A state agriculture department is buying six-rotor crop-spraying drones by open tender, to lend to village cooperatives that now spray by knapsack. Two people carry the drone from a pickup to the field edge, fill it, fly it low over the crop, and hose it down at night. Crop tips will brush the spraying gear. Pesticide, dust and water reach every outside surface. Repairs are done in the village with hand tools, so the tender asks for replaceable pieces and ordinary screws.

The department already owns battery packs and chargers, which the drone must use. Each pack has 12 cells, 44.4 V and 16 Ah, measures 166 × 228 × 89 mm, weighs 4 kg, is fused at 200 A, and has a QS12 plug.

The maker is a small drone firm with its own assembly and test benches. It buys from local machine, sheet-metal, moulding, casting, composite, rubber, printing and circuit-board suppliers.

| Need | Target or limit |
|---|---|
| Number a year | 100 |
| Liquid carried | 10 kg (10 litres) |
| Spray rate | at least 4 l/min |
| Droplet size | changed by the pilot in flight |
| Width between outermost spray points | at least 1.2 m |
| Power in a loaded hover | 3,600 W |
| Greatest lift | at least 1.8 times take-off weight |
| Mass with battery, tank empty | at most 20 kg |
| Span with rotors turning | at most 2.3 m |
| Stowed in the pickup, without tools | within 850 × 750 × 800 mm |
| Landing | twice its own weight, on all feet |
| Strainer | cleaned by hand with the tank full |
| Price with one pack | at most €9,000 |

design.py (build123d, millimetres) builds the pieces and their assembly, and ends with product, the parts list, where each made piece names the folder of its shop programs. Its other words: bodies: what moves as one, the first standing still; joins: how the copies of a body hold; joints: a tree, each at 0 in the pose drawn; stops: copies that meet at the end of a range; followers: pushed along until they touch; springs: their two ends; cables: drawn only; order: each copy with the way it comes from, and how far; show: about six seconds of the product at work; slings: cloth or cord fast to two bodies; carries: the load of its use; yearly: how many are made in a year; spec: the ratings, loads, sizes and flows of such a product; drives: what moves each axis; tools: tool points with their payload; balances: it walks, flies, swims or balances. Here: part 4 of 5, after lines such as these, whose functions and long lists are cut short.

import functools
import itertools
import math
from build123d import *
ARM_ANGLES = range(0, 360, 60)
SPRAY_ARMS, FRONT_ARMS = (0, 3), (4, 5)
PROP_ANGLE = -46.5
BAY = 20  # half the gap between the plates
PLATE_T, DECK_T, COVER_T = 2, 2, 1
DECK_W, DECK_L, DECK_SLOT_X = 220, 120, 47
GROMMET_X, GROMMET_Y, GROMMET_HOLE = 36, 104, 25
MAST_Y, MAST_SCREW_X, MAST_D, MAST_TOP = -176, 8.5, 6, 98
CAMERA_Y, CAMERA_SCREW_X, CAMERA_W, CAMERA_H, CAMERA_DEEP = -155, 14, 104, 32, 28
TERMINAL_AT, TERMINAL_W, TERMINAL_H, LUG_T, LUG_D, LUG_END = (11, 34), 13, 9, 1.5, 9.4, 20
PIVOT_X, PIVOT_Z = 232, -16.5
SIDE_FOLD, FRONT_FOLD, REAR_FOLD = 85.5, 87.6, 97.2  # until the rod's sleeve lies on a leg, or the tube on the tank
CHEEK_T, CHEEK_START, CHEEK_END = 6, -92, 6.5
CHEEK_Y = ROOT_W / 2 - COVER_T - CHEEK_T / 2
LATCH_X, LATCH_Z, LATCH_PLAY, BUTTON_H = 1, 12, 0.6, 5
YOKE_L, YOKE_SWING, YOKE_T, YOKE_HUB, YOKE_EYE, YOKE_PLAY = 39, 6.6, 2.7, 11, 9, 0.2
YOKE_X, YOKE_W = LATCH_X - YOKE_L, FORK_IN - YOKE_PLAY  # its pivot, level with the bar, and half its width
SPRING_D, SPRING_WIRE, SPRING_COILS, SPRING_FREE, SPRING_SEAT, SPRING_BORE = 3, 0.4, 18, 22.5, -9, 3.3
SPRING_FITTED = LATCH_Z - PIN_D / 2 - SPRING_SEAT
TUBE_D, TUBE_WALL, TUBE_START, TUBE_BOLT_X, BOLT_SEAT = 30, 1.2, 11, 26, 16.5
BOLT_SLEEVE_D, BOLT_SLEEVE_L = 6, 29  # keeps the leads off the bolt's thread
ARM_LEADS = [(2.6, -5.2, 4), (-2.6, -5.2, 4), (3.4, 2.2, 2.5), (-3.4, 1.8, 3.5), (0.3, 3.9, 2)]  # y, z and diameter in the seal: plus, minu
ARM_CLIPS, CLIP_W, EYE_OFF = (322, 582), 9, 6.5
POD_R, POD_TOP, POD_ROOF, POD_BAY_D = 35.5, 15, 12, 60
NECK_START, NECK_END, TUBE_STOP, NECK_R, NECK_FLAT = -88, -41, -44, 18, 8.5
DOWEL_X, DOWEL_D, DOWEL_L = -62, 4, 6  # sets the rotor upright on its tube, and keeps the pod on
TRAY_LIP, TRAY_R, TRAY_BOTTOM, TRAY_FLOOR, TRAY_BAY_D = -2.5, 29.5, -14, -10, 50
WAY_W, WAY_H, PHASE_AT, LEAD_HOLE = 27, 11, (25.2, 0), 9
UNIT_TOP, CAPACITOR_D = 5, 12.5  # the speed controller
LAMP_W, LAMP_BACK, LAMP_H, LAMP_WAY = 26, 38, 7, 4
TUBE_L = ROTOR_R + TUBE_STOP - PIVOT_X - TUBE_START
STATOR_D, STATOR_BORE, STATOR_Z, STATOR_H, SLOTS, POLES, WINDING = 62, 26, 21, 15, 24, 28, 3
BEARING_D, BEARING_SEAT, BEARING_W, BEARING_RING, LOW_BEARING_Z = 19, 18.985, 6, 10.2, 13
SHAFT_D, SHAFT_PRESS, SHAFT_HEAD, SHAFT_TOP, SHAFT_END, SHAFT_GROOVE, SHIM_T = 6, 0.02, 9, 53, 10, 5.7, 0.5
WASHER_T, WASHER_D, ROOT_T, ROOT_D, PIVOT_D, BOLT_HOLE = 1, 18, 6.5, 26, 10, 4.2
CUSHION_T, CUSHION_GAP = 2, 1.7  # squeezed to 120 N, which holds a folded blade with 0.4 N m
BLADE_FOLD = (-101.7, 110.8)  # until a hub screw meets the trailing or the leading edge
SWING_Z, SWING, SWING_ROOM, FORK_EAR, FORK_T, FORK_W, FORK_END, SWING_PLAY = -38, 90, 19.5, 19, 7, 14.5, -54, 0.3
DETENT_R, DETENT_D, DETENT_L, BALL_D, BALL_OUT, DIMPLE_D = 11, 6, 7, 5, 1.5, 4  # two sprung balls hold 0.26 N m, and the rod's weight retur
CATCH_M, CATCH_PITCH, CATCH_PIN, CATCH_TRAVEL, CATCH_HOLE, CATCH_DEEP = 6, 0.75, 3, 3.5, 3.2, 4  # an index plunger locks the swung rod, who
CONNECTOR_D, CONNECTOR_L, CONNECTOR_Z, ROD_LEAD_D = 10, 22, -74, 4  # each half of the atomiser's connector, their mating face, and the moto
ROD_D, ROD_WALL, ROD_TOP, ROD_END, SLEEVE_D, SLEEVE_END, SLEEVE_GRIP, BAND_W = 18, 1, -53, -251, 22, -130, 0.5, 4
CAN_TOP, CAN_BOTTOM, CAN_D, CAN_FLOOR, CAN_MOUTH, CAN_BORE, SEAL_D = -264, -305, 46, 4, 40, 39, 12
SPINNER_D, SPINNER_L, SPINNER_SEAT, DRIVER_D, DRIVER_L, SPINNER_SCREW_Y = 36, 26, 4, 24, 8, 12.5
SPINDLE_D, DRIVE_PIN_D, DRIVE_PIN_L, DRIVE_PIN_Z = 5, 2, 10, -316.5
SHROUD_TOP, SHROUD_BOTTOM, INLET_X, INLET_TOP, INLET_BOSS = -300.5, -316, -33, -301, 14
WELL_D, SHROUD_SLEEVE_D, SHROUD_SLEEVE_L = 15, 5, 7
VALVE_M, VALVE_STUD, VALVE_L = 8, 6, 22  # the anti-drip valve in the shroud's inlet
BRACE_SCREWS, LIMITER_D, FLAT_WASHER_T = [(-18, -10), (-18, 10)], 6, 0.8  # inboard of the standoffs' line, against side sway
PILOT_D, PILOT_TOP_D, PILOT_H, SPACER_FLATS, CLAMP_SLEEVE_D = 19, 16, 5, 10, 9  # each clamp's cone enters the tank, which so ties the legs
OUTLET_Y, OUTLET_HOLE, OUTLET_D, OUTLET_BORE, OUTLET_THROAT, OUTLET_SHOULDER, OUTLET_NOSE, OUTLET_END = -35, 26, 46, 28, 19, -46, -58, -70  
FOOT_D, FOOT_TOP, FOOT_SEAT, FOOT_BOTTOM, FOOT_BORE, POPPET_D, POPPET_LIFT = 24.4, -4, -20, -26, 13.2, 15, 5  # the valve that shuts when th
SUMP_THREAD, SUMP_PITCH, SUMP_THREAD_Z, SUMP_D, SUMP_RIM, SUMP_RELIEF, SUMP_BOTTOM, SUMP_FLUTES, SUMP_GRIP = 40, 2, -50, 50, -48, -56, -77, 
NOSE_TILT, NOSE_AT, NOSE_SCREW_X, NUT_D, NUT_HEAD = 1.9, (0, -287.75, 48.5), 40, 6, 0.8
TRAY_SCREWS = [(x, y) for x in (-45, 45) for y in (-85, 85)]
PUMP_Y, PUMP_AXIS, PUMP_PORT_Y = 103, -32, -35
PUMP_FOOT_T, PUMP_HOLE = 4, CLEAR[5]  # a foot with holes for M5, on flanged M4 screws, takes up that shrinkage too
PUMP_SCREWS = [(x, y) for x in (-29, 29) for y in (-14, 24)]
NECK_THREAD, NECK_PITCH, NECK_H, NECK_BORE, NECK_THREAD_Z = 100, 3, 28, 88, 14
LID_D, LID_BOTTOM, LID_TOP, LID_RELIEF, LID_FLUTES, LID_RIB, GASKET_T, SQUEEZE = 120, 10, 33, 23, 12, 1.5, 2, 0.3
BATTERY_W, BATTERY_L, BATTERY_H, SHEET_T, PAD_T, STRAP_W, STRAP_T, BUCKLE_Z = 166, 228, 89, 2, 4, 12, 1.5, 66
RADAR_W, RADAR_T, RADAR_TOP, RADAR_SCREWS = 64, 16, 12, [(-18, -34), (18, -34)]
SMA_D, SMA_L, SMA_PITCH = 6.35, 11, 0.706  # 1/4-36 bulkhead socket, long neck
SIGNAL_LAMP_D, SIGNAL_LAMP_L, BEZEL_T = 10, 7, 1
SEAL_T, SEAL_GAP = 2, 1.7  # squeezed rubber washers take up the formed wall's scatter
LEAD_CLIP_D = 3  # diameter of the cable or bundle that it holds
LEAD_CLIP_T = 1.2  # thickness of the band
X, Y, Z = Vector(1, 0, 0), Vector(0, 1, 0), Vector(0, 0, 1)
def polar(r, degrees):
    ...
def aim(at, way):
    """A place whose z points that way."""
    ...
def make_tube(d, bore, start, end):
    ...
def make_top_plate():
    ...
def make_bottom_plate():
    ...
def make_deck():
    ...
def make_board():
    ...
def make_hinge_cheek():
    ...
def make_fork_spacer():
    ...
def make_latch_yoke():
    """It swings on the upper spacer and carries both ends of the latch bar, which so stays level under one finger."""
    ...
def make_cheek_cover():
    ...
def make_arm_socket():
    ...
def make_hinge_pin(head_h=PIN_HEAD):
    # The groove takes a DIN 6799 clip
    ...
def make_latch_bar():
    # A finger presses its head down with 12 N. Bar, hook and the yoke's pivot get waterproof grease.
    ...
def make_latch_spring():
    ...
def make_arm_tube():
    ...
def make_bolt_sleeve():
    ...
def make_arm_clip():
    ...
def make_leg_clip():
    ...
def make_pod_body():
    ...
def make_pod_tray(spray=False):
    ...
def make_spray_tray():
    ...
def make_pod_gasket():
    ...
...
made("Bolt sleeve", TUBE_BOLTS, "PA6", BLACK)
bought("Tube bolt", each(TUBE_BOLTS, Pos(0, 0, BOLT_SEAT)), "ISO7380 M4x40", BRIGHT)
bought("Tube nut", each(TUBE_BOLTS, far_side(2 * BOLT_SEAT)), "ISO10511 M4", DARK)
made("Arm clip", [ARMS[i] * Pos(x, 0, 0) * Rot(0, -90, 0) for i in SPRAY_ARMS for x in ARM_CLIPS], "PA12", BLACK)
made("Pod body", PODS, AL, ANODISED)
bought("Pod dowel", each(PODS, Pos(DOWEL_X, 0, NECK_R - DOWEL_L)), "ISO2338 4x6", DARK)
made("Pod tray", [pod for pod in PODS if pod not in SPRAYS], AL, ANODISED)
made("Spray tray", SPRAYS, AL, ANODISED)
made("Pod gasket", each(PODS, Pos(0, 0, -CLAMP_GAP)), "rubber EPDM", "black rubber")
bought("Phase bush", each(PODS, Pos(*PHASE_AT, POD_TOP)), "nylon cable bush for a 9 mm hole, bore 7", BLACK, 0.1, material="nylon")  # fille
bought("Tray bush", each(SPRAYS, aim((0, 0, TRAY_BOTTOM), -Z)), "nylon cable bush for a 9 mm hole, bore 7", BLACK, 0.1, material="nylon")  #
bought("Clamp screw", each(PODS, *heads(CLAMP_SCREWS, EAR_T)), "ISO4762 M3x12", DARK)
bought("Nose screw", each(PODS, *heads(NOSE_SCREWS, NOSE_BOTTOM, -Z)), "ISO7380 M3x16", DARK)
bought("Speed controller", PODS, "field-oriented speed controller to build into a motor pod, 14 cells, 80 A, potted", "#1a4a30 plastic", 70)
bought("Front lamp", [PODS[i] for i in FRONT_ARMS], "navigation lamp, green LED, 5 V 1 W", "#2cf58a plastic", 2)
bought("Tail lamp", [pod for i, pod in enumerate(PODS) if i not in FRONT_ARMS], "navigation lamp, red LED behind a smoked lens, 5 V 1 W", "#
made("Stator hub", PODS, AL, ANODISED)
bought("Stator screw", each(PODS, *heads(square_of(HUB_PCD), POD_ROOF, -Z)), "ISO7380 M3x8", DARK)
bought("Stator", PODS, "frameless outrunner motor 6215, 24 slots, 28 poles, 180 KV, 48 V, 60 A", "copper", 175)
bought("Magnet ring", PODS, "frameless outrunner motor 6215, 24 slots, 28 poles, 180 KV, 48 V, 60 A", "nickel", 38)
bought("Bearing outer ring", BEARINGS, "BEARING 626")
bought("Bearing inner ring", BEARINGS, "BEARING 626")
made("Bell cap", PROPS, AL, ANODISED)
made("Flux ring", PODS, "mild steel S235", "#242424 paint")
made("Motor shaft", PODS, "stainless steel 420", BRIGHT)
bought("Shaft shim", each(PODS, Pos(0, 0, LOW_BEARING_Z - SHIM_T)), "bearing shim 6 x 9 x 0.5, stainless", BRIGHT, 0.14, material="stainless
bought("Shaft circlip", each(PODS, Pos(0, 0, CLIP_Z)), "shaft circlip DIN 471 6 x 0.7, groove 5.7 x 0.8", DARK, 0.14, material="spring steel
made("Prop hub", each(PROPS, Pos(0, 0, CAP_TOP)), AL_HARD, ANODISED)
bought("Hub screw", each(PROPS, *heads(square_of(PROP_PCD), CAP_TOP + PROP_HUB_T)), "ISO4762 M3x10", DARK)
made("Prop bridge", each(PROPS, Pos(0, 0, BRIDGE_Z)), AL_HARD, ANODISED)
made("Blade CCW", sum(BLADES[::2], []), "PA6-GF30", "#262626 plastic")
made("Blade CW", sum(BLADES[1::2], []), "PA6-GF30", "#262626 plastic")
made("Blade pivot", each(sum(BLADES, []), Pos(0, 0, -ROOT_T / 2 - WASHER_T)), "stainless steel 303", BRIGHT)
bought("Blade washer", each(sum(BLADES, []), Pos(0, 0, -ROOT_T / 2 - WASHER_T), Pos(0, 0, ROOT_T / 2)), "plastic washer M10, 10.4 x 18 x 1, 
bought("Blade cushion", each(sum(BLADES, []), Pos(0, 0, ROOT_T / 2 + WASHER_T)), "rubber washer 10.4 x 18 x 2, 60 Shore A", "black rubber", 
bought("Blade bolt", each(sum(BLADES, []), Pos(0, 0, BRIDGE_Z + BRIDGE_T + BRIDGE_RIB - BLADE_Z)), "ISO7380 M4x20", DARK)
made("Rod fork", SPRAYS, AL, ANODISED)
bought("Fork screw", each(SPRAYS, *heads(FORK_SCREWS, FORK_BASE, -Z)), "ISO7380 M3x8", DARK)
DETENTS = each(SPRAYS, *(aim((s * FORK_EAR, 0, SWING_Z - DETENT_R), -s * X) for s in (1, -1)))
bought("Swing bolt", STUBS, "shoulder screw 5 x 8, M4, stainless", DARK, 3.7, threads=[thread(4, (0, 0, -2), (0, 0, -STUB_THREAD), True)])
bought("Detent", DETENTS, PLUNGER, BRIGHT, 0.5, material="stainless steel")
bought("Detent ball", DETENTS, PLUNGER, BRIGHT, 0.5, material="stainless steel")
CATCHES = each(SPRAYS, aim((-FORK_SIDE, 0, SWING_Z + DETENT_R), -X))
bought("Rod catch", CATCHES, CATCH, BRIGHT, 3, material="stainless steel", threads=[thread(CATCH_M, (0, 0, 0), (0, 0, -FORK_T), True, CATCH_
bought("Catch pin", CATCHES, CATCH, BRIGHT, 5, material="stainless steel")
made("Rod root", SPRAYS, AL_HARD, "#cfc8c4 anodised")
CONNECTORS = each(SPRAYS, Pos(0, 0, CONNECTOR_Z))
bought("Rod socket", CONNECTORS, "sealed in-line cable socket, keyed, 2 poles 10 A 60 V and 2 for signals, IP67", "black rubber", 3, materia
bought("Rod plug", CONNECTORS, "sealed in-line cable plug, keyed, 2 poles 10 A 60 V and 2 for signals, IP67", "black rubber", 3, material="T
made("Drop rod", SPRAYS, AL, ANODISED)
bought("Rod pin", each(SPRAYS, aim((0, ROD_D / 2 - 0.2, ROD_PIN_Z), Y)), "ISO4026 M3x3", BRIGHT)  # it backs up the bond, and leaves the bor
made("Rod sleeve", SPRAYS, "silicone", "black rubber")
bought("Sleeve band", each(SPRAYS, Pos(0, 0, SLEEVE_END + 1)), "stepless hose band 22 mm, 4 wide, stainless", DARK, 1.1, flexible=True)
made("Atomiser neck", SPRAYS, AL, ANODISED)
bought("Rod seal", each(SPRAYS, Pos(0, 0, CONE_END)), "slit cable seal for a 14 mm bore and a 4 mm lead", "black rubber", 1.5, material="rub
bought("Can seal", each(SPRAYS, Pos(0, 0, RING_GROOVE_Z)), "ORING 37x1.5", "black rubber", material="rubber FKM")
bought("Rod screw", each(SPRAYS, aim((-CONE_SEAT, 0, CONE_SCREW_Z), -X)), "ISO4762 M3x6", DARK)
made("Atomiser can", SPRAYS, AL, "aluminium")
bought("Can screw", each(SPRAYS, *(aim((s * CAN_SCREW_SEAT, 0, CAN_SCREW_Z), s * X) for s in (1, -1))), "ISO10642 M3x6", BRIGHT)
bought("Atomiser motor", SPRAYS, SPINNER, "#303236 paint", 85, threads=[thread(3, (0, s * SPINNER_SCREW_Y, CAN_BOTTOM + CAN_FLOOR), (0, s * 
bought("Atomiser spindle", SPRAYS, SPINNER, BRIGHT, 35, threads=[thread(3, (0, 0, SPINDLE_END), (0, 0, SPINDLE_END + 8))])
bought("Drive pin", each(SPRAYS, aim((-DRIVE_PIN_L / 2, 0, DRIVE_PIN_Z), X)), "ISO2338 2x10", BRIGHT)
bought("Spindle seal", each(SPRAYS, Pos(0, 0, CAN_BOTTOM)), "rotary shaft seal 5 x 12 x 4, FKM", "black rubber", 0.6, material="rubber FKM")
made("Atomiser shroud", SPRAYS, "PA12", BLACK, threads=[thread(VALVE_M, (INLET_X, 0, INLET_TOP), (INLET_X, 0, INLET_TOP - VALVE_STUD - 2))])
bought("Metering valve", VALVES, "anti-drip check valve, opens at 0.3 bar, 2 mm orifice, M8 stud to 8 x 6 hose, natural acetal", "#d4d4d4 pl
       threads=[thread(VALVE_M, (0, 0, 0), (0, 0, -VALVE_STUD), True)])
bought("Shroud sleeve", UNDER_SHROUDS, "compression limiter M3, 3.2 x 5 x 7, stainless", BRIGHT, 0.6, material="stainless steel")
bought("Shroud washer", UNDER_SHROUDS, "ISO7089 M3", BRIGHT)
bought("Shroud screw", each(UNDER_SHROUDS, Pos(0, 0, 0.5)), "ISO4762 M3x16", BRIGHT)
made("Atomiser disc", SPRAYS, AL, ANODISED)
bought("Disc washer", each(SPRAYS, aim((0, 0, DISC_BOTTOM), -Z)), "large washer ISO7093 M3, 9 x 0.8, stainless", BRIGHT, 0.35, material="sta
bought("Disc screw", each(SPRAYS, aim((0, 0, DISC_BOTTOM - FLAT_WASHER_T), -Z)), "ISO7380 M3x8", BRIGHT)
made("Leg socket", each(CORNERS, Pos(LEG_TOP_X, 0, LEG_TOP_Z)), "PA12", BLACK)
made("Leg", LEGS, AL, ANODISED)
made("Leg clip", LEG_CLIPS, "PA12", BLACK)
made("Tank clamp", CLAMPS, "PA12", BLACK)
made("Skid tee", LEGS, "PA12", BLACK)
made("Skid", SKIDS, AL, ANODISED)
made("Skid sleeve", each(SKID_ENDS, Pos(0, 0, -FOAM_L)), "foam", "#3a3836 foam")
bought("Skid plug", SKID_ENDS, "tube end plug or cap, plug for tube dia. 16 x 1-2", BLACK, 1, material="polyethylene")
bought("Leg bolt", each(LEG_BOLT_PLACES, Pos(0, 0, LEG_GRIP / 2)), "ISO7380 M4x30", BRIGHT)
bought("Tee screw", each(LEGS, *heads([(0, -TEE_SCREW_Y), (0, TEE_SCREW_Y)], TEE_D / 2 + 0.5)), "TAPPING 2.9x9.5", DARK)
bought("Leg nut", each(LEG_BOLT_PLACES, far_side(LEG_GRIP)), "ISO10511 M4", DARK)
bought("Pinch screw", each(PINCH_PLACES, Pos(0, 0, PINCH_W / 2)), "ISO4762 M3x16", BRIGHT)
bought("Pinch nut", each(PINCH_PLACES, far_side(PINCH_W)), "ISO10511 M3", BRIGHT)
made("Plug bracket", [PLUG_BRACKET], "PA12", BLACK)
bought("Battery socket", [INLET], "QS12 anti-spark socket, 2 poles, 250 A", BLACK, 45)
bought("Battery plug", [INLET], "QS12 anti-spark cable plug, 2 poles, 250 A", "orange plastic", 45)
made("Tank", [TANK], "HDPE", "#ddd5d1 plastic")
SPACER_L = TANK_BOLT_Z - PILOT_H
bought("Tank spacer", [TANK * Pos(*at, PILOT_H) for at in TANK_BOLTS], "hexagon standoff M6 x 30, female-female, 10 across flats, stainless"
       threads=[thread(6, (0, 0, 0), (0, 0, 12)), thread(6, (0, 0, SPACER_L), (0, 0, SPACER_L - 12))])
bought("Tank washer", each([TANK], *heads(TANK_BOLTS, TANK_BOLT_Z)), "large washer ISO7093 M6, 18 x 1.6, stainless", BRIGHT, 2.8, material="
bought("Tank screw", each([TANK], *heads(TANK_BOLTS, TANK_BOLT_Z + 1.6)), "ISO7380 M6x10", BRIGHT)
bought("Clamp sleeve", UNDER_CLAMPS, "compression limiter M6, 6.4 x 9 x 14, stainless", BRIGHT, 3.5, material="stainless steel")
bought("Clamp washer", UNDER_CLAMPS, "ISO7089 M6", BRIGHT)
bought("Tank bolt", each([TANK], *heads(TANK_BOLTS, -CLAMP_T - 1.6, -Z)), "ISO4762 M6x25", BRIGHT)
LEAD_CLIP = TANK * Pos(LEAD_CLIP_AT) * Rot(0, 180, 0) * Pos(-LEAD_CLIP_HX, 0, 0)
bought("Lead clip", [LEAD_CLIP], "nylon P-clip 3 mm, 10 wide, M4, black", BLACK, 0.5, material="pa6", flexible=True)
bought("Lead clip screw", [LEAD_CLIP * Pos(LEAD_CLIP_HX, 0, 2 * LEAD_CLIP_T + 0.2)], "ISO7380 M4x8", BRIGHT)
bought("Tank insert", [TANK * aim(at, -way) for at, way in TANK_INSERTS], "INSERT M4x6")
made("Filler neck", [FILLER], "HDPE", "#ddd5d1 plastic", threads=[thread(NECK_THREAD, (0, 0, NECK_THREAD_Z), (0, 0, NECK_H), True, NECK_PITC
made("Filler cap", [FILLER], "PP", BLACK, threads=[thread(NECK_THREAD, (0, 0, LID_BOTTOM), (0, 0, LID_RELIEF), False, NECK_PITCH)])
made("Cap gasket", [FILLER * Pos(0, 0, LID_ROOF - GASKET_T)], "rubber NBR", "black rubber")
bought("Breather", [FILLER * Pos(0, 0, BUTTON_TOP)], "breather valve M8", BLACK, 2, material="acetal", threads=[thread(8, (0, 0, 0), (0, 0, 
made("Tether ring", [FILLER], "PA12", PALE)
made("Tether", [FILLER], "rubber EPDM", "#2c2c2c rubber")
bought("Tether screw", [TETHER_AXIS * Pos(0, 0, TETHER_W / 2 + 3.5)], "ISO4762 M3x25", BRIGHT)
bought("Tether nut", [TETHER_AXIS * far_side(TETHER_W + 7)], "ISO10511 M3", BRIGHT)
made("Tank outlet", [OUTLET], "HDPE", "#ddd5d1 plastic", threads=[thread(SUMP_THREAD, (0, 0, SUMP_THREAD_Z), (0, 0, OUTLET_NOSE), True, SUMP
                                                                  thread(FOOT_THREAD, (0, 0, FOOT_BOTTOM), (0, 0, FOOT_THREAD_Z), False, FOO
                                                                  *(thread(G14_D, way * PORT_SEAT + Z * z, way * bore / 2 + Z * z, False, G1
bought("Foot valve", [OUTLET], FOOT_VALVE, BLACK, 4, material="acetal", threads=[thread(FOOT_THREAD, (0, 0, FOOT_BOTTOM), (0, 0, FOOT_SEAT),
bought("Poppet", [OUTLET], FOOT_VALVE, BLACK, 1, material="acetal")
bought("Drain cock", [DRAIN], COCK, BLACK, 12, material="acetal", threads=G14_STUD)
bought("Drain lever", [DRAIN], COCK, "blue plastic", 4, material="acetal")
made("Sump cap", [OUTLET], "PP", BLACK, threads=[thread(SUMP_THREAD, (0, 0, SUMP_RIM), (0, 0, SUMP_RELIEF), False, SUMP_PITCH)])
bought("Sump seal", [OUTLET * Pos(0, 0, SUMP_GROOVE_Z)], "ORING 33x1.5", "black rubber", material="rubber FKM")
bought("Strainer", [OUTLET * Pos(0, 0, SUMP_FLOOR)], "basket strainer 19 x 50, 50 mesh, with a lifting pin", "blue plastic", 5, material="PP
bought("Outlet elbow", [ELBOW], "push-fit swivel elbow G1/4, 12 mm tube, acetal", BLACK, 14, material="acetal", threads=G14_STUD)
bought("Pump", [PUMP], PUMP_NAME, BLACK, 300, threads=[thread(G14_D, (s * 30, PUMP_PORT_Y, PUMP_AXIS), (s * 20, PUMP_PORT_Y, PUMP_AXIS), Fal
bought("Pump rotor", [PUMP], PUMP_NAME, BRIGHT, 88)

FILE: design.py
bought("Pump screw", each([PUMP], *heads(PUMP_SCREWS, -PUMP_FOOT_T, -Z)), "flanged button head screw M4 x 10, ISO 7380-2, stainless", BRIGHT, 1.6, material="stainless steel",
       threads=[thread(4, (0, 0, 0), (0, 0, -10), True)])
bought("Flow meter", [METER], "pulse flow meter 0.2 to 6 l/min, 5 V, G1/4 to 12 mm tube", BLACK, 35, threads=G14_STUD)
bought("Hose tee", [TEE], "push-fit run tee G1/4, two 8 mm tubes, acetal", BLACK, 12, material="acetal", threads=G14_STUD)
TEE_MOUTHS = [TEE * Pos(0, 0, 37.5), TEE * aim((24, 0, 17.5), X)]
made("Battery tray", [SHELF], AL_SHEET, ANODISED)
bought("Tray screw", each([SHELF], *heads(TRAY_SCREWS, SHEET_T)), "flanged button head screw M4 x 8, ISO 7380-2, stainless", BRIGHT, 1.4, material="stainless steel",
       threads=[thread(4, (0, 0, 0), (0, 0, -8), True)])
made("Battery pad", [SHELF * Pos(0, 0, SHEET_T)], "foam", "#222222 foam")
BATTERY = SHELF * Pos(0, 0, SHEET_T + PAD_T)
bought("Battery", [BATTERY], "lithium polymer pack, 12 cells, 44.4 V 16 Ah, 20 C, in a hard plastic case, with protection board, 200 A slow fuse and thermistor", "#161616 plastic", 4000)
bought("Battery strap", [SHELF], "polyester lashing strap 12 x 900 with cam buckle, 600 N", "#3c3c3c fabric", 26, material="webbing", flexible=True)
NOSE_SCREWS_AT = [(s * NOSE_SCREW_X, 0) for s in (1, -1)]
bought("Nose nut", each([RADAR], *heads(NOSE_SCREWS_AT, -NUT_HEAD)), "closed-end sealed rivet nut M4, stainless", BRIGHT, 1.8, material="stainless steel", threads=[thread(4, (0, 0, NUT_HEAD), (0, 0, -10))])
made("Radar bracket", [RADAR], AL_SHEET, ANODISED)
bought("Bracket screw", each([RADAR], *heads(NOSE_SCREWS_AT, SHEET_T)), "ISO7380 M4x8", DARK)
RADAR_NAME = "obstacle radar 24 GHz, CAN, 12 V 2 W"
bought("Radar", [RADAR * Pos(0, 0, SHEET_T)], RADAR_NAME, PALE, 75, threads=[thread(4, (*at, 0), (*at, 8)) for at in RADAR_SCREWS])
bought("Radar socket", [RADAR * Pos(RADAR_W / 2, RADAR_TOP - 24, SHEET_T + RADAR_T / 2)], RADAR_NAME, BLACK, 5)
bought("Radar screw", each([RADAR], *heads(RADAR_SCREWS, 0, -Z)), "ISO7380 M4x8", DARK)


def copies(name, shape):
    return [place * shape for place in PLACES[name]]


if __name__ == "__main__":
    assembly = Compound(children=[
        *copies("Bottom plate", make_bottom_plate()),  # Bottom plate
        *copies("Grommet", make_grommet()),  # Grommet
        *copies("Top plate", make_top_plate()),  # Top plate
        *copies("Deck", make_deck()),  # Deck
        *copies("Hinge cheek", make_hinge_cheek()),  # Hinge cheek
        *copies("Fork spacer", make_fork_spacer()),  # Fork spacer
        *copies("Latch yoke", make_latch_yoke()),  # Latch yoke
        *copies("Cheek cover", make_cheek_cover()),  # Cheek cover
        *copies("Top root screw", make_screw(3, 8, button=True)),  # Top root screw
        *copies("Bottom root screw", make_screw(3, 8, button=True)),  # Bottom root screw
        *copies("Standoff", make_standoff(4, 7, 2 * BAY)),  # Standoff
        *copies("Standoff screw", make_screw(4, 12, button=True)),  # Standoff screw
        *copies("Flange sleeve", make_tube(LIMITER_D, 4.4, -SOCKET_FLANGE, 0)),  # Flange sleeve
        *copies("Flange washer", make_tube(9, 4.3, 0, FLAT_WASHER_T)),  # Flange washer
        *copies("Leg socket screw", make_screw(4, 16, button=True)),  # Leg socket screw
        *copies("Brace nut", make_lock_nut(4)),  # Brace nut
        *copies("Distribution board", make_board()),  # Distribution board
        *copies("Board standoff", make_board_post_standoff()),  # Board standoff
        *copies("Board screw", make_screw(3, 8, button=True)),  # Board screw
        *copies("Board foot screw", make_screw(3, 6, button=True)),  # Board foot screw
        *copies("Motor socket", make_socket(15.5, 18, 8.4)),  # Motor socket
        *copies("Motor plug", make_plug(15.5, 12, 8.4)),  # Motor plug
        *copies("Auxiliary socket", make_socket(10.2, 14, 5.4, 0.7)),  # Auxiliary socket
        *copies("Auxiliary plug", make_plug(10.2, 8, 5.4, 0.7)),  # Auxiliary plug
        *copies("Main terminal", make_terminal()),  # Main terminal
        *copies("Main lug", make_lug()),  # Main lug
        *copies("Terminal washer", make_tube(12, 6.4, 0, 0.5)),  # Terminal washer
        *copies("Terminal screw", make_screw(6, 8, button=True)),  # Terminal screw
        *copies("Terminal boot", make_boot()),  # Terminal boot
        *copies("Damping pad", make_case(68, 44, 3)),  # Damping pad
        *copies("Flight controller", make_case(72, 48, 18)),  # Flight controller
        *copies("Power module", make_case(34, 53, 14)),  # Power module
        *copies("Radio receiver", make_case(36, 52, 13)),  # Radio receiver
        *copies("Bus hub", make_case(60, 40, 14)),  # Bus hub
        *copies("Camera", make_camera()),  # Camera
        *copies("Camera lamp lens", make_lens()),  # Camera lamp lens
        *copies("Camera screw", make_screw(3, 8, button=True)),  # Camera screw
        *copies("Mast foot", make_mast_foot()),  # Mast foot
        *copies("Mast", make_mast()),  # Mast
        *copies("Mast screw", make_screw(3, 12, button=True)),  # Mast screw
        *copies("Mast nut", make_lock_nut(3)),  # Mast nut
        *copies("Satellite receiver", make_satellite_receiver()),  # Satellite receiver
        *copies("Canopy", make_canopy()),  # Canopy
        *copies("Canopy post", make_canopy_post()),  # Canopy post
        *copies("Front post", make_front_post()),  # Front post
        *copies("Mirrored post", make_mirrored_post()),  # Mirrored post
        *copies("Lamp post", make_lamp_post()),  # Lamp post
        *copies("Canopy insert", make_tube(4, 3, -5, 0)),  # Canopy insert
        *copies("Canopy washer", make_tube(9, 3.2, 0, SEAL_T)),  # Canopy washer
        *copies("Canopy screw", make_screw(3, 8, button=True)),  # Canopy screw
        *copies("Status lamp", make_status_lamp()),  # Status lamp
        *copies("Status seal", make_tube(14, 10.2, 0, SEAL_T)),  # Status seal
        *copies("Status nut", make_standoff(SIGNAL_LAMP_D, 13, 2)),  # Status nut
        *copies("Antenna", make_antenna()),  # Antenna
        *copies("Antenna nut", make_standoff(SMA_D, 8, 2)),  # Antenna nut
        *copies("Arm socket", make_arm_socket()),  # Arm socket
        *copies("Hinge bush", make_bush()),  # Hinge bush
        *copies("Cable bush", make_cable_bush()),  # Cable bush
        *copies("Spray arm bush", make_cable_bush(5)),  # Spray arm bush
        *copies("Hinge pin", make_hinge_pin()),  # Hinge pin
        *copies("Latch bar", make_latch_bar()),  # Latch bar
        *copies("Pin clip", make_e_clip()),  # Pin clip
        *copies("Latch spring", make_latch_spring()),  # Latch spring
        *copies("Arm tube", make_arm_tube()),  # Arm tube
        *copies("Bolt sleeve", make_bolt_sleeve()),  # Bolt sleeve
        *copies("Tube bolt", make_screw(4, 40, button=True)),  # Tube bolt
        *copies("Tube nut", make_lock_nut(4)),  # Tube nut
        *copies("Arm clip", make_arm_clip()),  # Arm clip
        *copies("Pod body", make_pod_body()),  # Pod body
        *copies("Pod dowel", make_dowel(DOWEL_D, DOWEL_L)),  # Pod dowel
        *copies("Pod tray", make_pod_tray()),  # Pod tray
        *copies("Spray tray", make_spray_tray()),  # Spray tray
        *copies("Pod gasket", make_pod_gasket()),  # Pod gasket
        *copies("Phase bush", make_lead_bush()),  # Phase bush
        *copies("Tray bush", make_lead_bush()),  # Tray bush
        *copies("Clamp screw", make_screw(3, 12)),  # Clamp screw
        *copies("Nose screw", make_screw(3, 16, button=True)),  # Nose screw
        *copies("Speed controller", make_speed_controller()),  # Speed controller
        *copies("Front lamp", make_pod_lamp()),  # Front lamp
        *copies("Tail lamp", make_pod_lamp()),  # Tail lamp
        *copies("Stator hub", make_stator_hub()),  # Stator hub
        *copies("Stator screw", make_screw(3, 8, button=True)),  # Stator screw
        *copies("Stator", make_stator()),  # Stator
        *copies("Magnet ring", make_magnet_ring()),  # Magnet ring
        *copies("Bearing outer ring", make_outer_ring()),  # Bearing outer ring
        *copies("Bearing inner ring", make_tube(BEARING_RING, SHAFT_D, 0, BEARING_W)),  # Bearing inner ring
        *copies("Bell cap", make_bell_cap()),  # Bell cap
        *copies("Flux ring", make_flux_ring()),  # Flux ring
        *copies("Motor shaft", make_motor_shaft()),  # Motor shaft
        *copies("Shaft shim", make_tube(9, SHAFT_D + 0.05, 0, SHIM_T)),  # Shaft shim
        *copies("Shaft circlip", make_circlip()),  # Shaft circlip
        *copies("Prop hub", make_prop_hub()),  # Prop hub
        *copies("Hub screw", make_screw(3, 10)),  # Hub screw
        *copies("Prop bridge", make_prop_bridge()),  # Prop bridge
        *copies("Blade CCW", make_blade_ccw()),  # Blade CCW
        *copies("Blade CW", make_blade_cw()),  # Blade CW
        *copies("Blade pivot", make_blade_pivot()),  # Blade pivot
        *copies("Blade washer", make_tube(WASHER_D, PIVOT_D + 0.4, 0, WASHER_T)),  # Blade washer
        *copies("Blade cushion", make_tube(WASHER_D, PIVOT_D + 0.4, 0, CUSHION_T)),  # Blade cushion
        *copies("Blade bolt", make_screw(4, 20, button=True)),  # Blade bolt
        *copies("Rod fork", make_rod_fork()),  # Rod fork
        *copies("Fork screw", make_screw(3, 8, button=True)),  # Fork screw
        *copies("Swing bolt", make_shoulder_screw()),  # Swing bolt
        *copies("Detent", make_detent()),  # Detent
        *copies("Detent ball", make_detent_ball()),  # Detent ball
        *copies("Rod catch", make_rod_catch()),  # Rod catch
        *copies("Catch pin", make_catch_pin()),  # Catch pin
        *copies("Rod root", make_rod_root()),  # Rod root
        *copies("Rod socket", make_rod_socket()),  # Rod socket
        *copies("Rod plug", make_rod_plug()),  # Rod plug
        *copies("Drop rod", make_drop_rod()),  # Drop rod
        *copies("Rod pin", make_set_screw(3, 3)),  # Rod pin
        *copies("Rod sleeve", make_rod_sleeve()),  # Rod sleeve
        *copies("Sleeve band", make_tube(SLEEVE_D + 0.9, SLEEVE_D - 0.3, 0, BAND_W)),  # Sleeve band
        *copies("Atomiser neck", make_atomiser_neck()),  # Atomiser neck

        *copies("Rod seal", make_rod_seal()),  # Rod seal
        *copies("Can seal", make_o_ring(37, 1.5)),  # Can seal
        *copies("Rod screw", make_screw(3, 6)),  # Rod screw
        *copies("Atomiser can", make_atomiser_can()),  # Atomiser can
        *copies("Can screw", make_sunk_screw(3, 6)),  # Can screw
        *copies("Atomiser motor", make_atomiser_motor()),  # Atomiser motor
        *copies("Atomiser spindle", make_atomiser_spindle()),  # Atomiser spindle
        *copies("Drive pin", make_dowel(DRIVE_PIN_D, DRIVE_PIN_L)),  # Drive pin
        *copies("Spindle seal", make_shaft_seal()),  # Spindle seal
        *copies("Atomiser shroud", make_atomiser_shroud()),  # Atomiser shroud
        *copies("Metering valve", make_metering_valve()),  # Metering valve
        *copies("Shroud sleeve", make_tube(SHROUD_SLEEVE_D, 3.2, -SHROUD_SLEEVE_L, 0)),  # Shroud sleeve
        *copies("Shroud washer", make_tube(7, 3.2, 0, 0.5)),  # Shroud washer
        *copies("Shroud screw", make_screw(3, 16)),  # Shroud screw
        *copies("Atomiser disc", make_atomiser_disc()),  # Atomiser disc
        *copies("Disc washer", make_tube(9, 3.2, 0, FLAT_WASHER_T)),  # Disc washer
        *copies("Disc screw", make_screw(3, 8, button=True)),  # Disc screw
        *copies("Leg socket", make_leg_socket()),  # Leg socket
        *copies("Leg", make_leg()),  # Leg
        *copies("Leg clip", make_leg_clip()),  # Leg clip
        *copies("Tank clamp", make_tank_clamp()),  # Tank clamp
        *copies("Skid tee", make_skid_tee()),  # Skid tee
        *copies("Skid", make_skid()),  # Skid
        *copies("Skid sleeve", make_skid_sleeve()),  # Skid sleeve
        *copies("Skid plug", make_skid_plug()),  # Skid plug
        *copies("Leg bolt", make_screw(4, 30, button=True)),  # Leg bolt
        *copies("Tee screw", make_tapping_screw()),  # Tee screw
        *copies("Leg nut", make_lock_nut(4)),  # Leg nut
        *copies("Pinch screw", make_screw(3, 16)),  # Pinch screw
        *copies("Pinch nut", make_lock_nut(3)),  # Pinch nut
        *copies("Plug bracket", make_plug_bracket()),  # Plug bracket
        *copies("Battery socket", make_socket(INLET_SIZE[0], INLET_L, INLET_SIZE[1], 1.5)),  # Battery socket
        *copies("Battery plug", make_plug(INLET_SIZE[0], INLET_L, INLET_SIZE[1], 1.5)),  # Battery plug
        *copies("Tank", make_tank()),  # Tank
        *copies("Tank spacer", make_standoff(6, SPACER_FLATS, SPACER_L)),  # Tank spacer
        *copies("Tank washer", make_tube(18, 6.4, 0, 1.6)),  # Tank washer
        *copies("Tank screw", make_screw(6, 10, button=True)),  # Tank screw
        *copies("Clamp sleeve", make_tube(CLAMP_SLEEVE_D, 6.4, -CLAMP_T - PILOT_H, 0)),  # Clamp sleeve
        *copies("Clamp washer", make_tube(12, 6.4, 0, 1.6)),  # Clamp washer
        *copies("Tank bolt", make_screw(6, 25)),  # Tank bolt
        *copies("Lead clip", make_lead_clip_band()),  # Lead clip
        *copies("Lead clip screw", make_screw(4, 8, button=True)),  # Lead clip screw
        *copies("Tank insert", make_tube(5, 4, -6, 0)),  # Tank insert
        *copies("Filler neck", make_filler_neck()),  # Filler neck
        *copies("Filler cap", make_filler_cap()),  # Filler cap
        *copies("Cap gasket", make_cap_gasket()),  # Cap gasket
        *copies("Breather", make_breather()),  # Breather
        *copies("Tether ring", make_tether_ring()),  # Tether ring
        *copies("Tether", make_tether()),  # Tether
        *copies("Tether screw", make_screw(3, 25)),  # Tether screw
        *copies("Tether nut", make_lock_nut(3)),  # Tether nut
        *copies("Tank outlet", make_tank_outlet()),  # Tank outlet
        *copies("Foot valve", make_foot_valve()),  # Foot valve
        *copies("Poppet", make_poppet()),  # Poppet
        *copies("Drain cock", make_drain_cock()),  # Drain cock
        *copies("Drain lever", make_drain_lever()),  # Drain lever
        *copies("Sump cap", make_sump_cap()),  # Sump cap
        *copies("Sump seal", make_o_ring(33, 1.5)),  # Sump seal
        *copies("Strainer", make_strainer()),  # Strainer
        *copies("Outlet elbow", make_fitting("elbow")),  # Outlet elbow
        *copies("Pump", make_pump()),  # Pump
        *copies("Pump rotor", make_pump_rotor()),  # Pump rotor
        *copies("Pump screw", make_flange_screw(10)),  # Pump screw
        *copies("Flow meter", make_fitting("meter")),  # Flow meter
        *copies("Hose tee", make_fitting("tee")),  # Hose tee
        *copies("Battery tray", make_battery_tray()),  # Battery tray
        *copies("Tray screw", make_flange_screw(8)),  # Tray screw
        *copies("Battery pad", make_battery_pad()),  # Battery pad
        *copies("Battery", make_case(BATTERY_W, BATTERY_L, BATTERY_H, 4)),  # Battery
        *copies("Battery strap", make_strap()),  # Battery strap
        *copies("Nose nut", make_rivet_nut()),  # Nose nut
        *copies("Radar bracket", make_radar_bracket()),  # Radar bracket
        *copies("Bracket screw", make_screw(4, 8, button=True)),  # Bracket screw
        *copies("Radar", make_radar()),  # Radar
        *copies("Radar socket", make_radar_socket()),  # Radar socket
        *copies("Radar screw", make_screw(4, 8, button=True)),  # Radar screw
    ])


# ---------------------------------------------------------------- product
def one(name, i=0):
    return f"{name}-{i + 1}"


def share(names, i=0, of=1):
    """The copies of these pieces that belong to the i-th of so many equal groups."""
    return [one(name, k) for name in names for k in range(len(PLACES[name]) * i // of, len(PLACES[name]) * (i + 1) // of)]


def point(place, at=(0, 0, 0)):
    return [round(v, 3) for v in (place * Pos(at)).position]


def heading(place, way):
    return [round(v, 5) + 0.0 for v in (Location((0, 0, 0), place.orientation) * Pos(way)).position.normalized()]


ARM_NUMBERS, SPRAY_NUMBERS = range(len(ARMS)), range(len(SPRAYS))
PLAIN_ARMS = [i for i in ARM_NUMBERS if i not in SPRAY_ARMS]
TRAYS, SEALS = ([(spray, SPRAY_ARMS.index(i)) if i in SPRAY_ARMS else (plain, PLAIN_ARMS.index(i)) for i in ARM_NUMBERS] for plain, spray in (("Pod tray", "Spray tray"), ("Cable bush", "Spray arm bush")))
LAMPS = [("Front lamp", FRONT_ARMS.index(i)) if i in FRONT_ARMS else ("Tail lamp", i) for i in ARM_NUMBERS]
BLADE_COPIES = [[("Blade CW" if i % 2 else "Blade CCW", i // 2 * 2 + k) for k in (0, 1)] for i in ARM_NUMBERS]
BODIES, JOINS, JOINTS, STOPS, SPRINGS, FOLLOWERS, DRIVES = {"frame": [one("Bottom plate")]}, [], [], [], [], [], []


def join(how, name, others):
    JOINS.extend([name, other, how] for other in others)


def joint(name, kind, on, place, axis, at=(0, 0, 0), **more):
    JOINTS.append({"name": name, "type": kind, "on": on, "moves": name, "at": point(place, at), "axis": heading(place, axis), **more})


def stop(name, at, *between):
    STOPS.append({"joint": name, "at": at, "between": list(between)})


FOLDS = [SIDE_FOLD if i in SPRAY_ARMS else FRONT_FOLD if i in FRONT_ARMS else REAR_FOLD for i in ARM_NUMBERS]
TANGENTIAL = -90 - PROP_ANGLE  # a propeller turned across its arm clears the ground as the arm folds

for i in ARM_NUMBERS:
    arm, latch, rotor = (f"{what} {i + 1}" for what in ("arm", "latch", "rotor"))
    mine = lambda *names: share(names, i, len(ARMS))
    socket, bar, cheek = one("Arm socket", i), one("Latch bar", i), one("Hinge cheek", 2 * i)
    BODIES[arm] = [one(*TRAYS[i]), one(*LAMPS[i]), one(*SEALS[i])] + mine("Arm socket", "Hinge bush", "Arm tube", "Bolt sleeve", "Tube bolt", "Tube nut", "Pod body", "Pod dowel", "Phase bush", "Pod gasket",
                                                                         "Clamp screw", "Nose screw", "Speed controller", "Stator hub", "Stator screw", "Stator", "Bearing outer ring")
    BODIES[latch] = [one("Latch yoke", i), bar, one("Pin clip", 2 * i + 1)]
    BODIES[rotor] = mine("Motor shaft", "Bell cap", "Flux ring", "Magnet ring", "Bearing inner ring", "Shaft shim", "Shaft circlip", "Prop hub", "Hub screw", "Prop bridge", "Blade pivot", "Blade washer",
                         "Blade cushion", "Blade bolt")
    first = {latch: YOKE_SWING, rotor: TANGENTIAL * (-1) ** i, **{f"{what} {SPRAY_ARMS.index(i) + 1}": at for what, at in (("rod", SWING), ("catch", CATCH_TRAVEL)) if i in SPRAY_ARMS}}
    joint(latch, "hinge", "frame", HINGES[i], Y, (YOKE_X, 0, LATCH_Z), range=[0, YOKE_SWING])
    joint(arm, "hinge", "frame", HINGES[i], Y, (0, 0, PIVOT_Z), range=[0, FOLDS[i]], after=first, holds_by=[bar, socket])
    joint(rotor, "hinge", arm, PODS[i], -Z if i % 2 else Z)
    for at in (0, YOKE_SWING):
        stop(latch, at, bar, cheek)
    stop(arm, 0, socket, cheek)
    if i not in SPRAY_ARMS:
        stop(arm, FOLDS[i], one("Arm tube", i), one("Tank"))
    for k, side in enumerate((-1, 1)):
        ends = [point(HINGES[i], (LATCH_X, side * CHEEK_Y, SPRING_SEAT + z)) for z in (0, SPRING_FITTED)]
        SPRINGS.append({"copy": one("Latch spring", 2 * i + k), "from": ["frame", ends[0]], "to": [latch, ends[1]]})
        blade = f"blade {i + 1}{'ab'[k]}"
        BODIES[blade] = [one(*BLADE_COPIES[i][k])]
        joint(blade, "hinge", rotor, BLADES[i][k], -Z if i % 2 else Z, range=list(BLADE_FOLD), holds_by=[one("Blade washer", 4 * i + 2 * k + 1), BODIES[blade][0]])
        for at, screw in zip(BLADE_FOLD, (0, 3) if i % 2 else (3, 0)):
            stop(blade, at, BODIES[blade][0], one("Hub screw", 4 * i + (screw + 2 * k) % 4))
        join("glue", one("Cheek cover", 2 * i + k), [one("Hinge cheek", 2 * i + k)])
        join("press", one("Hinge cheek", 2 * i + k), mine("Fork spacer"))
    # 180 rpm/V is 0.053 N m/A: 30 A for good, 60 A for 30 seconds
    DRIVES.append({"joint": rotor, "by": mine("Stator", "Magnet ring"), "rated": 1.6, "peak": 3, "speed": 5000 * 6})
    join("glue", one("Arm tube", i), [socket])
    join("press", socket, mine("Hinge bush") + [one(*SEALS[i])])
    join("clamp", one("Arm tube", i), [one("Pod body", i), one(*TRAYS[i])])
    join("glue", one(*TRAYS[i]), [one("Speed controller", i), one(*LAMPS[i])])  # potted, so that the tray takes the heat
    join("press", one("Pod body", i), mine("Phase bush", "Pod dowel"))
    join("glue", one("Stator hub", i), mine("Stator"))
    join("press", one("Stator hub", i), mine("Bearing outer ring"))
    join("press", one("Motor shaft", i), mine("Bell cap", "Bearing inner ring"))  # the inner rings are a push fit, and the bell comes off once the circlip is out
    join("glue", one("Flux ring", i), mine("Bell cap", "Magnet ring"))
    join("snap", one("Motor shaft", i), mine("Shaft circlip"))
    for pin, clip in zip(mine("Hinge pin", "Latch bar"), mine("Pin clip")):
        join("snap", pin, [clip])

for j, i in enumerate(SPRAY_ARMS):
    arm, rod, disc, catch = f"arm {i + 1}", f"rod {j + 1}", f"disc {j + 1}", f"catch {j + 1}"
    mine = lambda *names: share(names, j, len(SPRAYS))
    BODIES[arm] += mine("Arm clip", "Tray bush", "Rod fork", "Fork screw", "Detent", "Rod catch")
    BODIES[rod] = mine("Rod root", "Rod socket", "Rod plug", "Swing bolt", "Drop rod", "Rod pin", "Rod sleeve", "Sleeve band", "Atomiser neck", "Rod seal", "Can seal", "Rod screw", "Atomiser can", "Can screw",
                       "Atomiser motor", "Spindle seal", "Atomiser shroud", "Metering valve", "Shroud sleeve", "Shroud washer", "Shroud screw")
    BODIES[disc] = mine("Atomiser spindle", "Drive pin", "Atomiser disc", "Disc washer", "Disc screw")
    joint(rod, "hinge", arm, PODS[i], -X, (0, 0, SWING_Z), range=[-SWING, SWING], holds_by="load")  # the crop pushes it aside, and it falls back into its detent; swung level, the catch locks it
    BODIES[catch] = mine("Catch pin")
    joint(catch, "slide", arm, CATCHES[j], -Z, range=[0, CATCH_TRAVEL], after={rod: SWING}, holds_by=mine("Rod catch", "Catch pin"))
    for k in (2 * j, 2 * j + 1):
        ball = f"detent {k + 1}"
        BODIES[ball] = [one("Detent ball", k)]
        joint(ball, "slide", arm, DETENTS[k], -Z, range=[0, round(BALL_OUT - BALL_BACK, 2)])
        FOLLOWERS.append({"joint": ball, "between": [one("Detent ball", k), one("Rod root", j)], "toward": -1})
    joint(disc, "hinge", rod, PODS[i], -Z, (0, 0, CAN_BOTTOM))
    stop(arm, SIDE_FOLD, one("Rod sleeve", j), one("Leg", 2 * j))
    for at in (-SWING, SWING):
        stop(rod, at, *mine("Rod root", "Rod fork"))
    # Half the pump's 5 l/min, brought to the rim's 72 m/s, takes 0.13 N m; seal and windage take 0.015
    DRIVES.append({"joint": disc, "by": mine("Atomiser motor", "Atomiser spindle"), "rated": 0.15, "peak": 0.22, "speed": 16000 * 6})
    join("glue", one("Arm tube", i), mine("Arm clip"))
    join("press", one("Spray tray", j), mine("Tray bush"))
    join("glue", one("Drop rod", j), mine("Rod root", "Atomiser neck"))
    join("press", one("Rod socket", j), mine("Rod root", "Rod plug"))
    join("glue", one("Rod fork", j), mine("Detent"))
    join("clamp", one("Rod sleeve", j), mine("Sleeve band"))
    join("press", one("Atomiser spindle", j), mine("Drive pin"))
    join("press", one("Drop rod", j), mine("Rod sleeve"))
    join("press", one("Atomiser neck", j), mine("Rod seal"))
    join("press", one("Atomiser can", j), mine("Spindle seal"))
    join("press", one("Skid", j), mine("Skid sleeve", "Skid plug"))

BODIES["pump"] = [one("Pump rotor")]
joint("pump", "hinge", "frame", PUMP, Y, (0, 0, PUMP_AXIS))
DRIVES.append({"joint": "pump", "by": share(["Pump", "Pump rotor"]), "rated": 0.19, "peak": 0.4, "speed": 3000 * 6})
BODIES["cap"] = share(["Filler cap", "Cap gasket", "Breather"])
joint("cap", "screw", "frame", FILLER, Z, pitch=NECK_PITCH, range=[0, 360 * (NECK_H - LID_BOTTOM + 2) / NECK_PITCH], comes_out=True)
BODIES["sump"] = share(["Sump cap", "Strainer"])
joint("sump", "screw", "frame", OUTLET, -Z, pitch=SUMP_PITCH, range=[0, 360 * (SUMP_RIM - OUTLET_END + 2) / SUMP_PITCH], comes_out=True)
BODIES["poppet"], BODIES["drain"] = share(["Poppet"]), share(["Drain lever"])
joint("poppet", "slide", "frame", OUTLET, -Z, (0, 0, FOOT_SEAT), range=[0, POPPET_LIFT])
FOLLOWERS.append({"joint": "poppet", "between": share(["Poppet", "Strainer"]), "toward": 1})
joint("drain", "hinge", "frame", DRAIN, -X, (0, 0, COCK_AT), range=[0, 90], holds_by=share(["Drain cock", "Drain lever"]))

join("solder", one("Distribution board"), share(["Motor socket", "Auxiliary socket", "Main terminal"]))
for kind in ("Motor", "Auxiliary", "Battery"):
    for socket, plug in zip(share([f"{kind} socket"]), share([f"{kind} plug"])):
        join("press", socket, [plug])  # sprung contacts hold it, and a hand pulls it out
for terminal, boot in zip(share(["Main terminal"]), share(["Terminal boot"])):
    join("press", terminal, [boot])  # filled with silicone grease, as are the plugs
join("snap", one("Bottom plate"), share(["Grommet"]))
join("glue", one("Deck"), share(["Damping pad", "Power module", "Radio receiver"]))  # all the modules stand on adhesive foam tape, and peel off
join("glue", one("Damping pad"), [one("Flight controller")])
join("glue", one("Top plate"), [one("Bus hub")])
join("glue", one("Mast"), share(["Mast foot", "Satellite receiver"]))
POSTS = share(["Canopy post", "Front post", "Mirrored post"])
for k, post in enumerate(POSTS):
    join("press", post, [one("Canopy insert", k)])  # knurled, and melted in
    join("glue", post, [one("Canopy washer", k)])
join("glue", one("Status lamp"), [one("Status seal")])
for k, clamp in enumerate(share(["Tank clamp"])):
    join("clamp", clamp, [one("Leg", k)])
for k, leg in enumerate(CLIPPED_LEGS):
    join("glue", one("Leg clip", k), [one("Leg", leg)])
join("clamp", one("Plug bracket"), [one("Leg", 1)])
join("glue", one("Plug bracket"), [one("Battery socket")])
join("weld", one("Tank"), share(["Filler neck", "Tank outlet"]))  # welded on a hot plate, with no filler
join("press", one("Tank"), share(["Tank insert", "Nose nut"]))  # the knurled inserts are melted into blind bosses, and the rivet nuts are upset behind the wall
join("press", one("Sump cap"), [one("Strainer")])
join("snap", one("Filler neck"), [one("Tether ring")])
join("press", one("Filler cap"), [one("Cap gasket")])
join("glue", one("Battery tray"), [one("Battery pad")])
join("tie", one("Battery strap"), share(["Battery", "Battery tray"]))  # drawn tight through its buckle; the free tail is not drawn

# Rails
#   44.4 V (50.4 V full), 80 A in hover, 200 A for good, 270 A for thirty seconds: battery with a 200 A slow fuse, which bears 270 A for two minutes
#     > 250 A anti-spark plug, the isolator > 16 mm2 pair > booted 250 A terminals > distribution board, laid out for 270 A and coated against the spray
#     six XT60 ports > 12 AWG pair inside the arm > speed controller, 80 A, which draws 42 A at most > three phase leads, 60 A peak > stator
#     four XT30 ports, each behind a 10 A ceramic fuse, 6.3 x 32, which breaks 10 kA at 125 V DC, where a short draws 2 kA at most > two-core lead
#       > right and left atomiser, 6.6 A each, through a sealed 10 A connector in the rod's root, and pump, 1.4 A (each with its own driver); power module, 1.4 A
#   5 V, 5 A: power module > flight controller > satellite receiver, status lamp, flow meter; each pod's lamp hangs on its speed controller's 5 V
#   12 V, 3 A: power module > through the flight controller > CAN hub > radar; and > radio receiver > camera
# Signals, all from the flight controller: six speed controllers on rotor outputs 1 to 6, two atomisers and the pump on auxiliary outputs 1 to 3 (pulses),
#   flow meter, radar (CAN), radio receiver with its two antennas.
# The rotors have no brakes or encoders. The pilot disarms by radio, and pulling the battery plug cuts all drives.
# Each grey or thin lead is one sheath with several cores. Small plugs at the modules and at the speed controllers are not drawn
# Liquid: foot valve > strainer, in the screw-off sump > elbow > 12 mm hose > flow meter > pump > tee > 8 mm hoses > a metering valve on each shroud, which shares the flow evenly
#   and keeps its hose full when the pump stops > shrouds > discs. The drain cock, ahead of the foot valve, empties the tank through a hose pushed into it.
CABLES = []


def via(body, place, *points):
    """Points (x, y, z) of a lead's way, or (x, y, z, direction)."""
    return [(body, point(place, p[:3]), heading(place, p[3]) if len(p) > 3 else None) for p in points]


def cable(d, finish, way):
    spots = [Vector(at) for _, at, _ in way]
    onward = [(b - a).normalized() for a, b in zip(spots, spots[1:])]
    between = [heading(Location(), a + b) for a, b in zip(onward[:1] + onward, onward + onward[-1:])]
    CABLES.append({"d": d, "finish": finish, "through": [[body, at, given or free] for (body, at, given), free in zip(way, between)]})


RED, WIRE, SIGNAL, HOSE = "red rubber", "black rubber", "dark grey rubber", "#d4d4d4 rubber"
FLOOR = Location()
CONTROLLER_Z = TOP_Z + DECK_T + 12
PLUG_HIGH = UNIT_TOP + 2.4  # where the leads reach a speed controller


def from_deck(side, y, x=36):
    """From the flight controller's side, or from the unit across the slot, down through the deck."""
    return via("frame", BODY, (side * x, y, CONTROLLER_Z - 2, math.copysign(1, DECK_SLOT_X - x) * side * X), (side * DECK_SLOT_X, y, BAY + 4, -Z))


SLACK = ((112, -15), (152, 12), (192, -15), (222, -3))  # radius and height of the waves that give the 30 mm which folding takes


def along_arm(i, lane, lead):
    """In waves through the root, in its lane (y, z), under the yoke and over the hinge; then through the seal and past the bolt's sleeve."""
    arm, (y, z, d) = f"arm {i + 1}", ARM_LEADS[lead]
    past = math.copysign((BOLT_SLEEVE_D + d) / 2 + 0.4, z)
    return (via("frame", ARMS[i], *((r, lane[0], high + lane[1], X) for r, high in SLACK))
            + via(arm, HINGES[i], (CHEEK_END - 0.5, y, z, X), (TUBE_START + 1.5, y, z, X), (TUBE_BOLT_X + 1.5, y, past, X)) + via(arm, PODS[i], (NECK_START, y, past, X)))


for i in ARM_NUMBERS:
    arm, side = f"arm {i + 1}", 1 if i in (0, 1, 5) else -1
    for lead, (s, colour) in enumerate(((1, RED), (-1, WIRE))):
        cable(4, colour, via("frame", MOTOR_PORTS[i], (12, s * 3.6, 4.2, X)) + along_arm(i, (s * 2.2, 0), lead) + via(arm, PODS[i], (TUBE_STOP - 2, s * 8, PLUG_HIGH, X), (-16, s * 10.5, PLUG_HIGH, X)))
    slot_y = 20 * round(math.sin(math.radians(ARM_ANGLES[i])))
    cable(2.5, SIGNAL, from_deck(side, slot_y) + via("frame", ARMS[i], (82, 4, 8)) + along_arm(i, (6.2, 0), 2) + via(arm, PODS[i], (TUBE_STOP, 4.4, PLUG_HIGH, X), (-16, 6, PLUG_HIGH, X)))
    for x, y in (polar(1.9, a) for a in (0, 120, 240)):
        cable(3, WIRE, via(arm, PODS[i], (PHASE_AT[0] + x, y, UNIT_TOP, Z), (PHASE_AT[0] + x, y, POD_ROOF, Z), (PHASE_AT[0] + x, y, STATOR_Z - WINDING, Z)))
    cable(1.5, SIGNAL, via(arm, PODS[i], (TRAY_BAY_D / 2 - 0.5, 0, -4, X), (LAMP_BACK, 0, -4, X)))


def to_root(j, x):
    """Over the capacitors, and through the tray and the root's slot to the socket."""
    return (via(f"arm {SPRAY_ARMS[j] + 1}", SPRAYS[j], (-38, x, 5.2, X), (x, 0, TRAY_FLOOR - 2, -Z), (x, 0, FORK_BASE, -Z))
            + via(f"rod {j + 1}", CONNECTORS[j], (x, 0, CONNECTOR_L, -Z)))


def down_rod(j):
    """In a loose coil, whose slack lets the connector be drawn out of the unhooked root, and through the seal to the motor."""
    top = CONNECTOR_Z - CONNECTOR_L
    coil = [(*polar(5.6, 90 * k), top - 6 - 9.6 * k) for k in range(1, 15)]
    return via(f"rod {j + 1}", SPRAYS[j], (0, 0, top, -Z), *coil, (0, 0, ROD_END + 1, -Z), (0, 0, CAN_BOTTOM + CAN_FLOOR + SPINNER_L + DRIVER_L, -Z))


for j, i in enumerate(SPRAY_ARMS):
    arm, rod, side = f"arm {i + 1}", f"rod {j + 1}", 1 - 2 * j
    cable(ARM_LEADS[3][2], WIRE, via("frame", AUX_PORTS[2 * j], (8, 0, 2.7, X)) + via("frame", ARMS[i], (92, 22, 8)) + along_arm(i, (-6.4, 3), 3) + to_root(j, -1.2))
    cable(ARM_LEADS[4][2], SIGNAL, from_deck(side, -side * 5) + via("frame", ARMS[i], (82, -2, 13)) + along_arm(i, (0, 4), 4) + to_root(j, 1.8))
    cable(ROD_LEAD_D, WIRE, down_rod(j))
    to_leg = via("frame", FLOOR, (145, 45, 176)) if side > 0 else via("frame", FLOOR, (12, 76, 104), (-95, 90, 120), (-162, 52, 172))
    cable(8, HOSE, via("frame", TEE_MOUTHS[j], (0, 0, 0, Z)) + to_leg + via("frame", FLOOR, (side * 178, 0, 232), (side * 160, -36, 310))
          + via("frame", LEG_CLIPS[j], (-LEG_EYE, 0, -5, Z), (-LEG_EYE, 0, 5, Z)) + via("frame", FLOOR, (side * 122, -44, 470), (side * 175, -8, 514))
          + via(arm, ARMS[i], (ARM_CLIPS[0], 0, -HOSE_EYE, X), (450, 0, -44, X), (ARM_CLIPS[1], 0, -HOSE_EYE, X), (648, 0, -52))
          + via(rod, PODS[i], (-27, 0, -135, -Z), (INLET_X, 0, INLET_TOP + VALVE_L, -Z)))
cable(12, HOSE, via("frame", ELBOW, (30, 0, 17.5, X)) + via("frame", FLOOR, (-105, -62, 116), (-148, 5, 135)) + via("frame", METER, (0, 0, 59.5, -Z)))

for s, colour, terminal in zip((1, -1), (RED, WIRE), TERMINALS):
    pole = (s * 10, INLET_SIZE[1] / 2)
    cable(8.5, colour, via("frame", BATTERY, (35 + s * 8, BATTERY_L / 2, 40, Y)) + via("frame", FLOOR, (85 + s * 10, 158, 340)) + via("frame", INLET, (INLET_L, *pole, -X)))
    cable(8.5, colour, via("frame", INLET, (-INLET_L, *pole, -X)) + via("frame", BODY, (GROMMET_X + s * 4.6, GROMMET_Y, -TOP_Z, Z))
          + via("frame", terminal, (0, LUG_END, TERMINAL_H + LUG_D / 2, -Y)))


def down_behind(x, y):
    """Out through the bottom plate, through the clip on the rear left leg and round the tank's corner, clear of the battery's way; x and y place a lead in the bundle."""
    return (via("frame", BODY, (x - GROMMET_X - 14, y + 72, 6), (x - GROMMET_X, y + GROMMET_Y, -BAY, -Z), (x - GROMMET_X, y + GROMMET_Y, -TOP_Z - 3, -Z))
            + via("frame", LEG_CLIPS[2], (-LEG_EYE - x, -y, 5, -Z), (-LEG_EYE - x, -y, -5, -Z)) + via("frame", FLOOR, (x - 130, y + 142, 305), (x - 128, y + 158, 215)))


cable(4, WIRE, via("frame", AUX_PORTS[1], (8, 0, 2.7, X)) + via("frame", BODY, (-84, 58, 2)) + down_behind(-2.2, 0) + via("frame", PUMP, (-55, 76, PUMP_AXIS), (-14, 52, PUMP_AXIS, -Y)))
cable(2.5, SIGNAL, from_deck(-1, 10) + down_behind(0.7, 3) + via("frame", PUMP, (-50, 80, PUMP_AXIS + 8), (-4, 52, PUMP_AXIS + 8, -Y)))
cable(2.5, SIGNAL, from_deck(-1, 15) + down_behind(0.7, -3) + via("frame", PUMP, (-75, 30, PUMP_AXIS)) + via("frame", METER, (0, 17, 26, -Y)))
cable(3, SIGNAL, via("frame", BODY, (-22, 76, TOP_Z + 9, -Y), (-DECK_SLOT_X, 40, CONTROLLER_Z), (-DECK_SLOT_X, 27, BAY + 4, -Z), (-DECK_SLOT_X - 4, 38, 10)) + down_behind(2.6, 0)
      + via("frame", FLOOR, (-70, 135, 142), (5, 75, 126)) + via("frame", LEAD_CLIP, *((0, y, LEAD_CLIP_T + LEAD_CLIP_D / 2, -Y) for y in (6, -6))) + via("frame", FLOOR, (36, -80, 142), (41, -272, 226))
      + via("frame", RADAR, (RADAR_W / 2 + 9, RADAR_TOP - 28.5, SHEET_T + RADAR_T / 2, Y)))
cable(3, SIGNAL, via("frame", BODY, (0, 24, CONTROLLER_Z, Y), (0, 76, TOP_Z + 8, Y)))
cable(3.5, WIRE, via("frame", AUX_PORTS[3], (8, 0, 2.7, X)) + via("frame", BODY, (76, -38, 6), (60, -28, 10), (DECK_SLOT_X - 2, -26, BAY + 3, Z), (59, -23, CONTROLLER_Z - 2, X)))
for side, face in ((1, 59), (-1, 58)):
    cable(3, SIGNAL, via("frame", BODY, (side * face, side * 10, CONTROLLER_Z - 2, -side * X), (side * 36, side * 10, CONTROLLER_Z, -side * X)))
cable(2.5, WIRE, via("frame", BODY, (0, MAST_Y + 9, MAST_TOP, -Z), (0, MAST_Y + 10, 45, -Z), (0, -146, TOP_Z + 2, Y), (0, -128, TOP_Z + 2, Y), (0, -24, CONTROLLER_Z, Y)))
cable(2.5, SIGNAL, from_deck(-1, -24, 58) + via("frame", BODY, (-28, -50, 12), (0, CAMERA_Y + CAMERA_DEEP / 2, 8, -Y)))
cable(2, SIGNAL, from_deck(1, -10) + via("frame", BODY, (72, -30, 15), (100, -70, 4)) + via("frame", LAMP_SEAT, (0, 0, -SIGNAL_LAMP_L, Z)))
cable(1.8, WIRE, from_deck(-1, -5, 58) + via("frame", BODY, (-25, 10, 14), (60, 45, 15), (102, 61, 12)) + via("frame", BODY * ANTENNAS[0], (0, 0, -SMA_L, Z)))
cable(1.8, WIRE, from_deck(-1, 24, 58) + via("frame", BODY, (-70, 44, 15), (-102, 61, 12)) + via("frame", BODY * ANTENNAS[1], (0, 0, -SMA_L, Z)))

def put(names, way=Z, travel=30, i=0, of=1, only=None):
    """Steps for these pieces' copies. The way is in each piece's own coordinates, and copies that come the same way share a step."""
    steps = []
    for name in [names] if isinstance(names, str) else names:
        ways = {}
        for k in only or range(len(PLACES[name]) * i // of, len(PLACES[name]) * (i + 1) // of):
            ways.setdefault(tuple(heading(PLACES[name][k], way)), []).append(one(name, k))
        steps += [{"put": same, "from": list(to), "travel": travel} for to, same in ways.items()]
    return steps


def together(copies, place, way=Z, travel=30):
    return [{"put": copies, "from": heading(place, way), "travel": travel}]


def group(name, steps, place, way=Z, travel=30):
    return [{"group": name, "steps": [{"put": steps[0]["put"]}] + steps[1:]}] + together([f"@{name}"], place, way, travel)


def build_fork(i):
    cheek = lambda k, way: put("Hinge cheek", way, 20, only=[2 * i + k])
    steps = cheek(0, -Y) + put("Fork spacer", Z, 20, i, len(ARMS)) + put("Latch yoke", Y, 35, i, len(ARMS)) + cheek(1, Y)
    return group(f"fork {i + 1}", steps, BODY)


def build_arm(i):
    n, pod = i + 1, PODS[i]
    fit = lambda names, way=Z, travel=30: put(names, way, travel, i, len(ARMS))
    bell = fit("Bell cap") + fit("Motor shaft", Z, 50) + fit(["Flux ring", "Magnet ring"], -Z)
    lower, upper = (together([one(ring, 2 * i + k) for ring in ("Bearing outer ring", "Bearing inner ring")], pod, way) for k, way in enumerate((-Z, Z)))
    head = fit(["Pod body", "Phase bush", "Pod dowel"]) + group(f"stator {n}", fit("Stator hub") + upper + fit("Stator"), pod) + fit("Stator screw")
    head += group(f"bell {n}", bell, pod, Z, 45)  # a tube, passed up through the empty lower seat, backs the upper bearing's inner ring
    head += lower + fit(["Shaft shim", "Shaft circlip"], -Z, 10)  # one sleeve bears on both its rings, and the nest backs the pod and the shaft's head
    tray = put(TRAYS[i][0], only=[TRAYS[i][1]]) + fit("Speed controller") + put(LAMPS[i][0], only=[LAMPS[i][1]]) + fit("Pod gasket")
    steps = (fit("Arm socket") + fit("Hinge bush", Z, 40) + put(SEALS[i][0], Z, 40, only=[SEALS[i][1]])
             + group(f"tube {n}", fit("Arm tube") + fit("Bolt sleeve", Z, 35), pod, X, 40) + fit(["Tube bolt", "Tube nut"], Z, 50))
    if i in SPRAY_ARMS:
        steps += put("Arm clip", -Z, TUBE_L, SPRAY_ARMS.index(i), len(SPRAYS))
        tray += put("Tray bush", only=[SPRAY_ARMS.index(i)])  # the rod socket's leads are threaded up through it and along the arm before the pod is closed
    steps += group(f"head {n}", head, pod) + group(f"tray {n}", tray, pod, -Z) + fit(["Clamp screw", "Nose screw"])
    pins = [fit(pin, -Z, 45) + put("Pin clip", -X, 12, only=[2 * i + k]) for k, pin in enumerate(("Hinge pin", "Latch bar"))]
    return group(f"arm {n}", steps, pod, X, 40) + pins[0] + fit("Latch spring", Z, 35) + pins[1]


def build_propeller(i):
    fit = lambda names: put(names, Z, 30, i, len(ARMS))
    washers = lambda top: put("Blade washer", only=[4 * i + top, 4 * i + top + 2])
    return (fit(["Prop hub", "Hub screw", "Blade pivot"]) + washers(0) + put(BLADE_COPIES[i][0][0], only=[k for _, k in BLADE_COPIES[i]]) + washers(1)
            + fit(["Blade cushion", "Prop bridge", "Blade bolt"]))
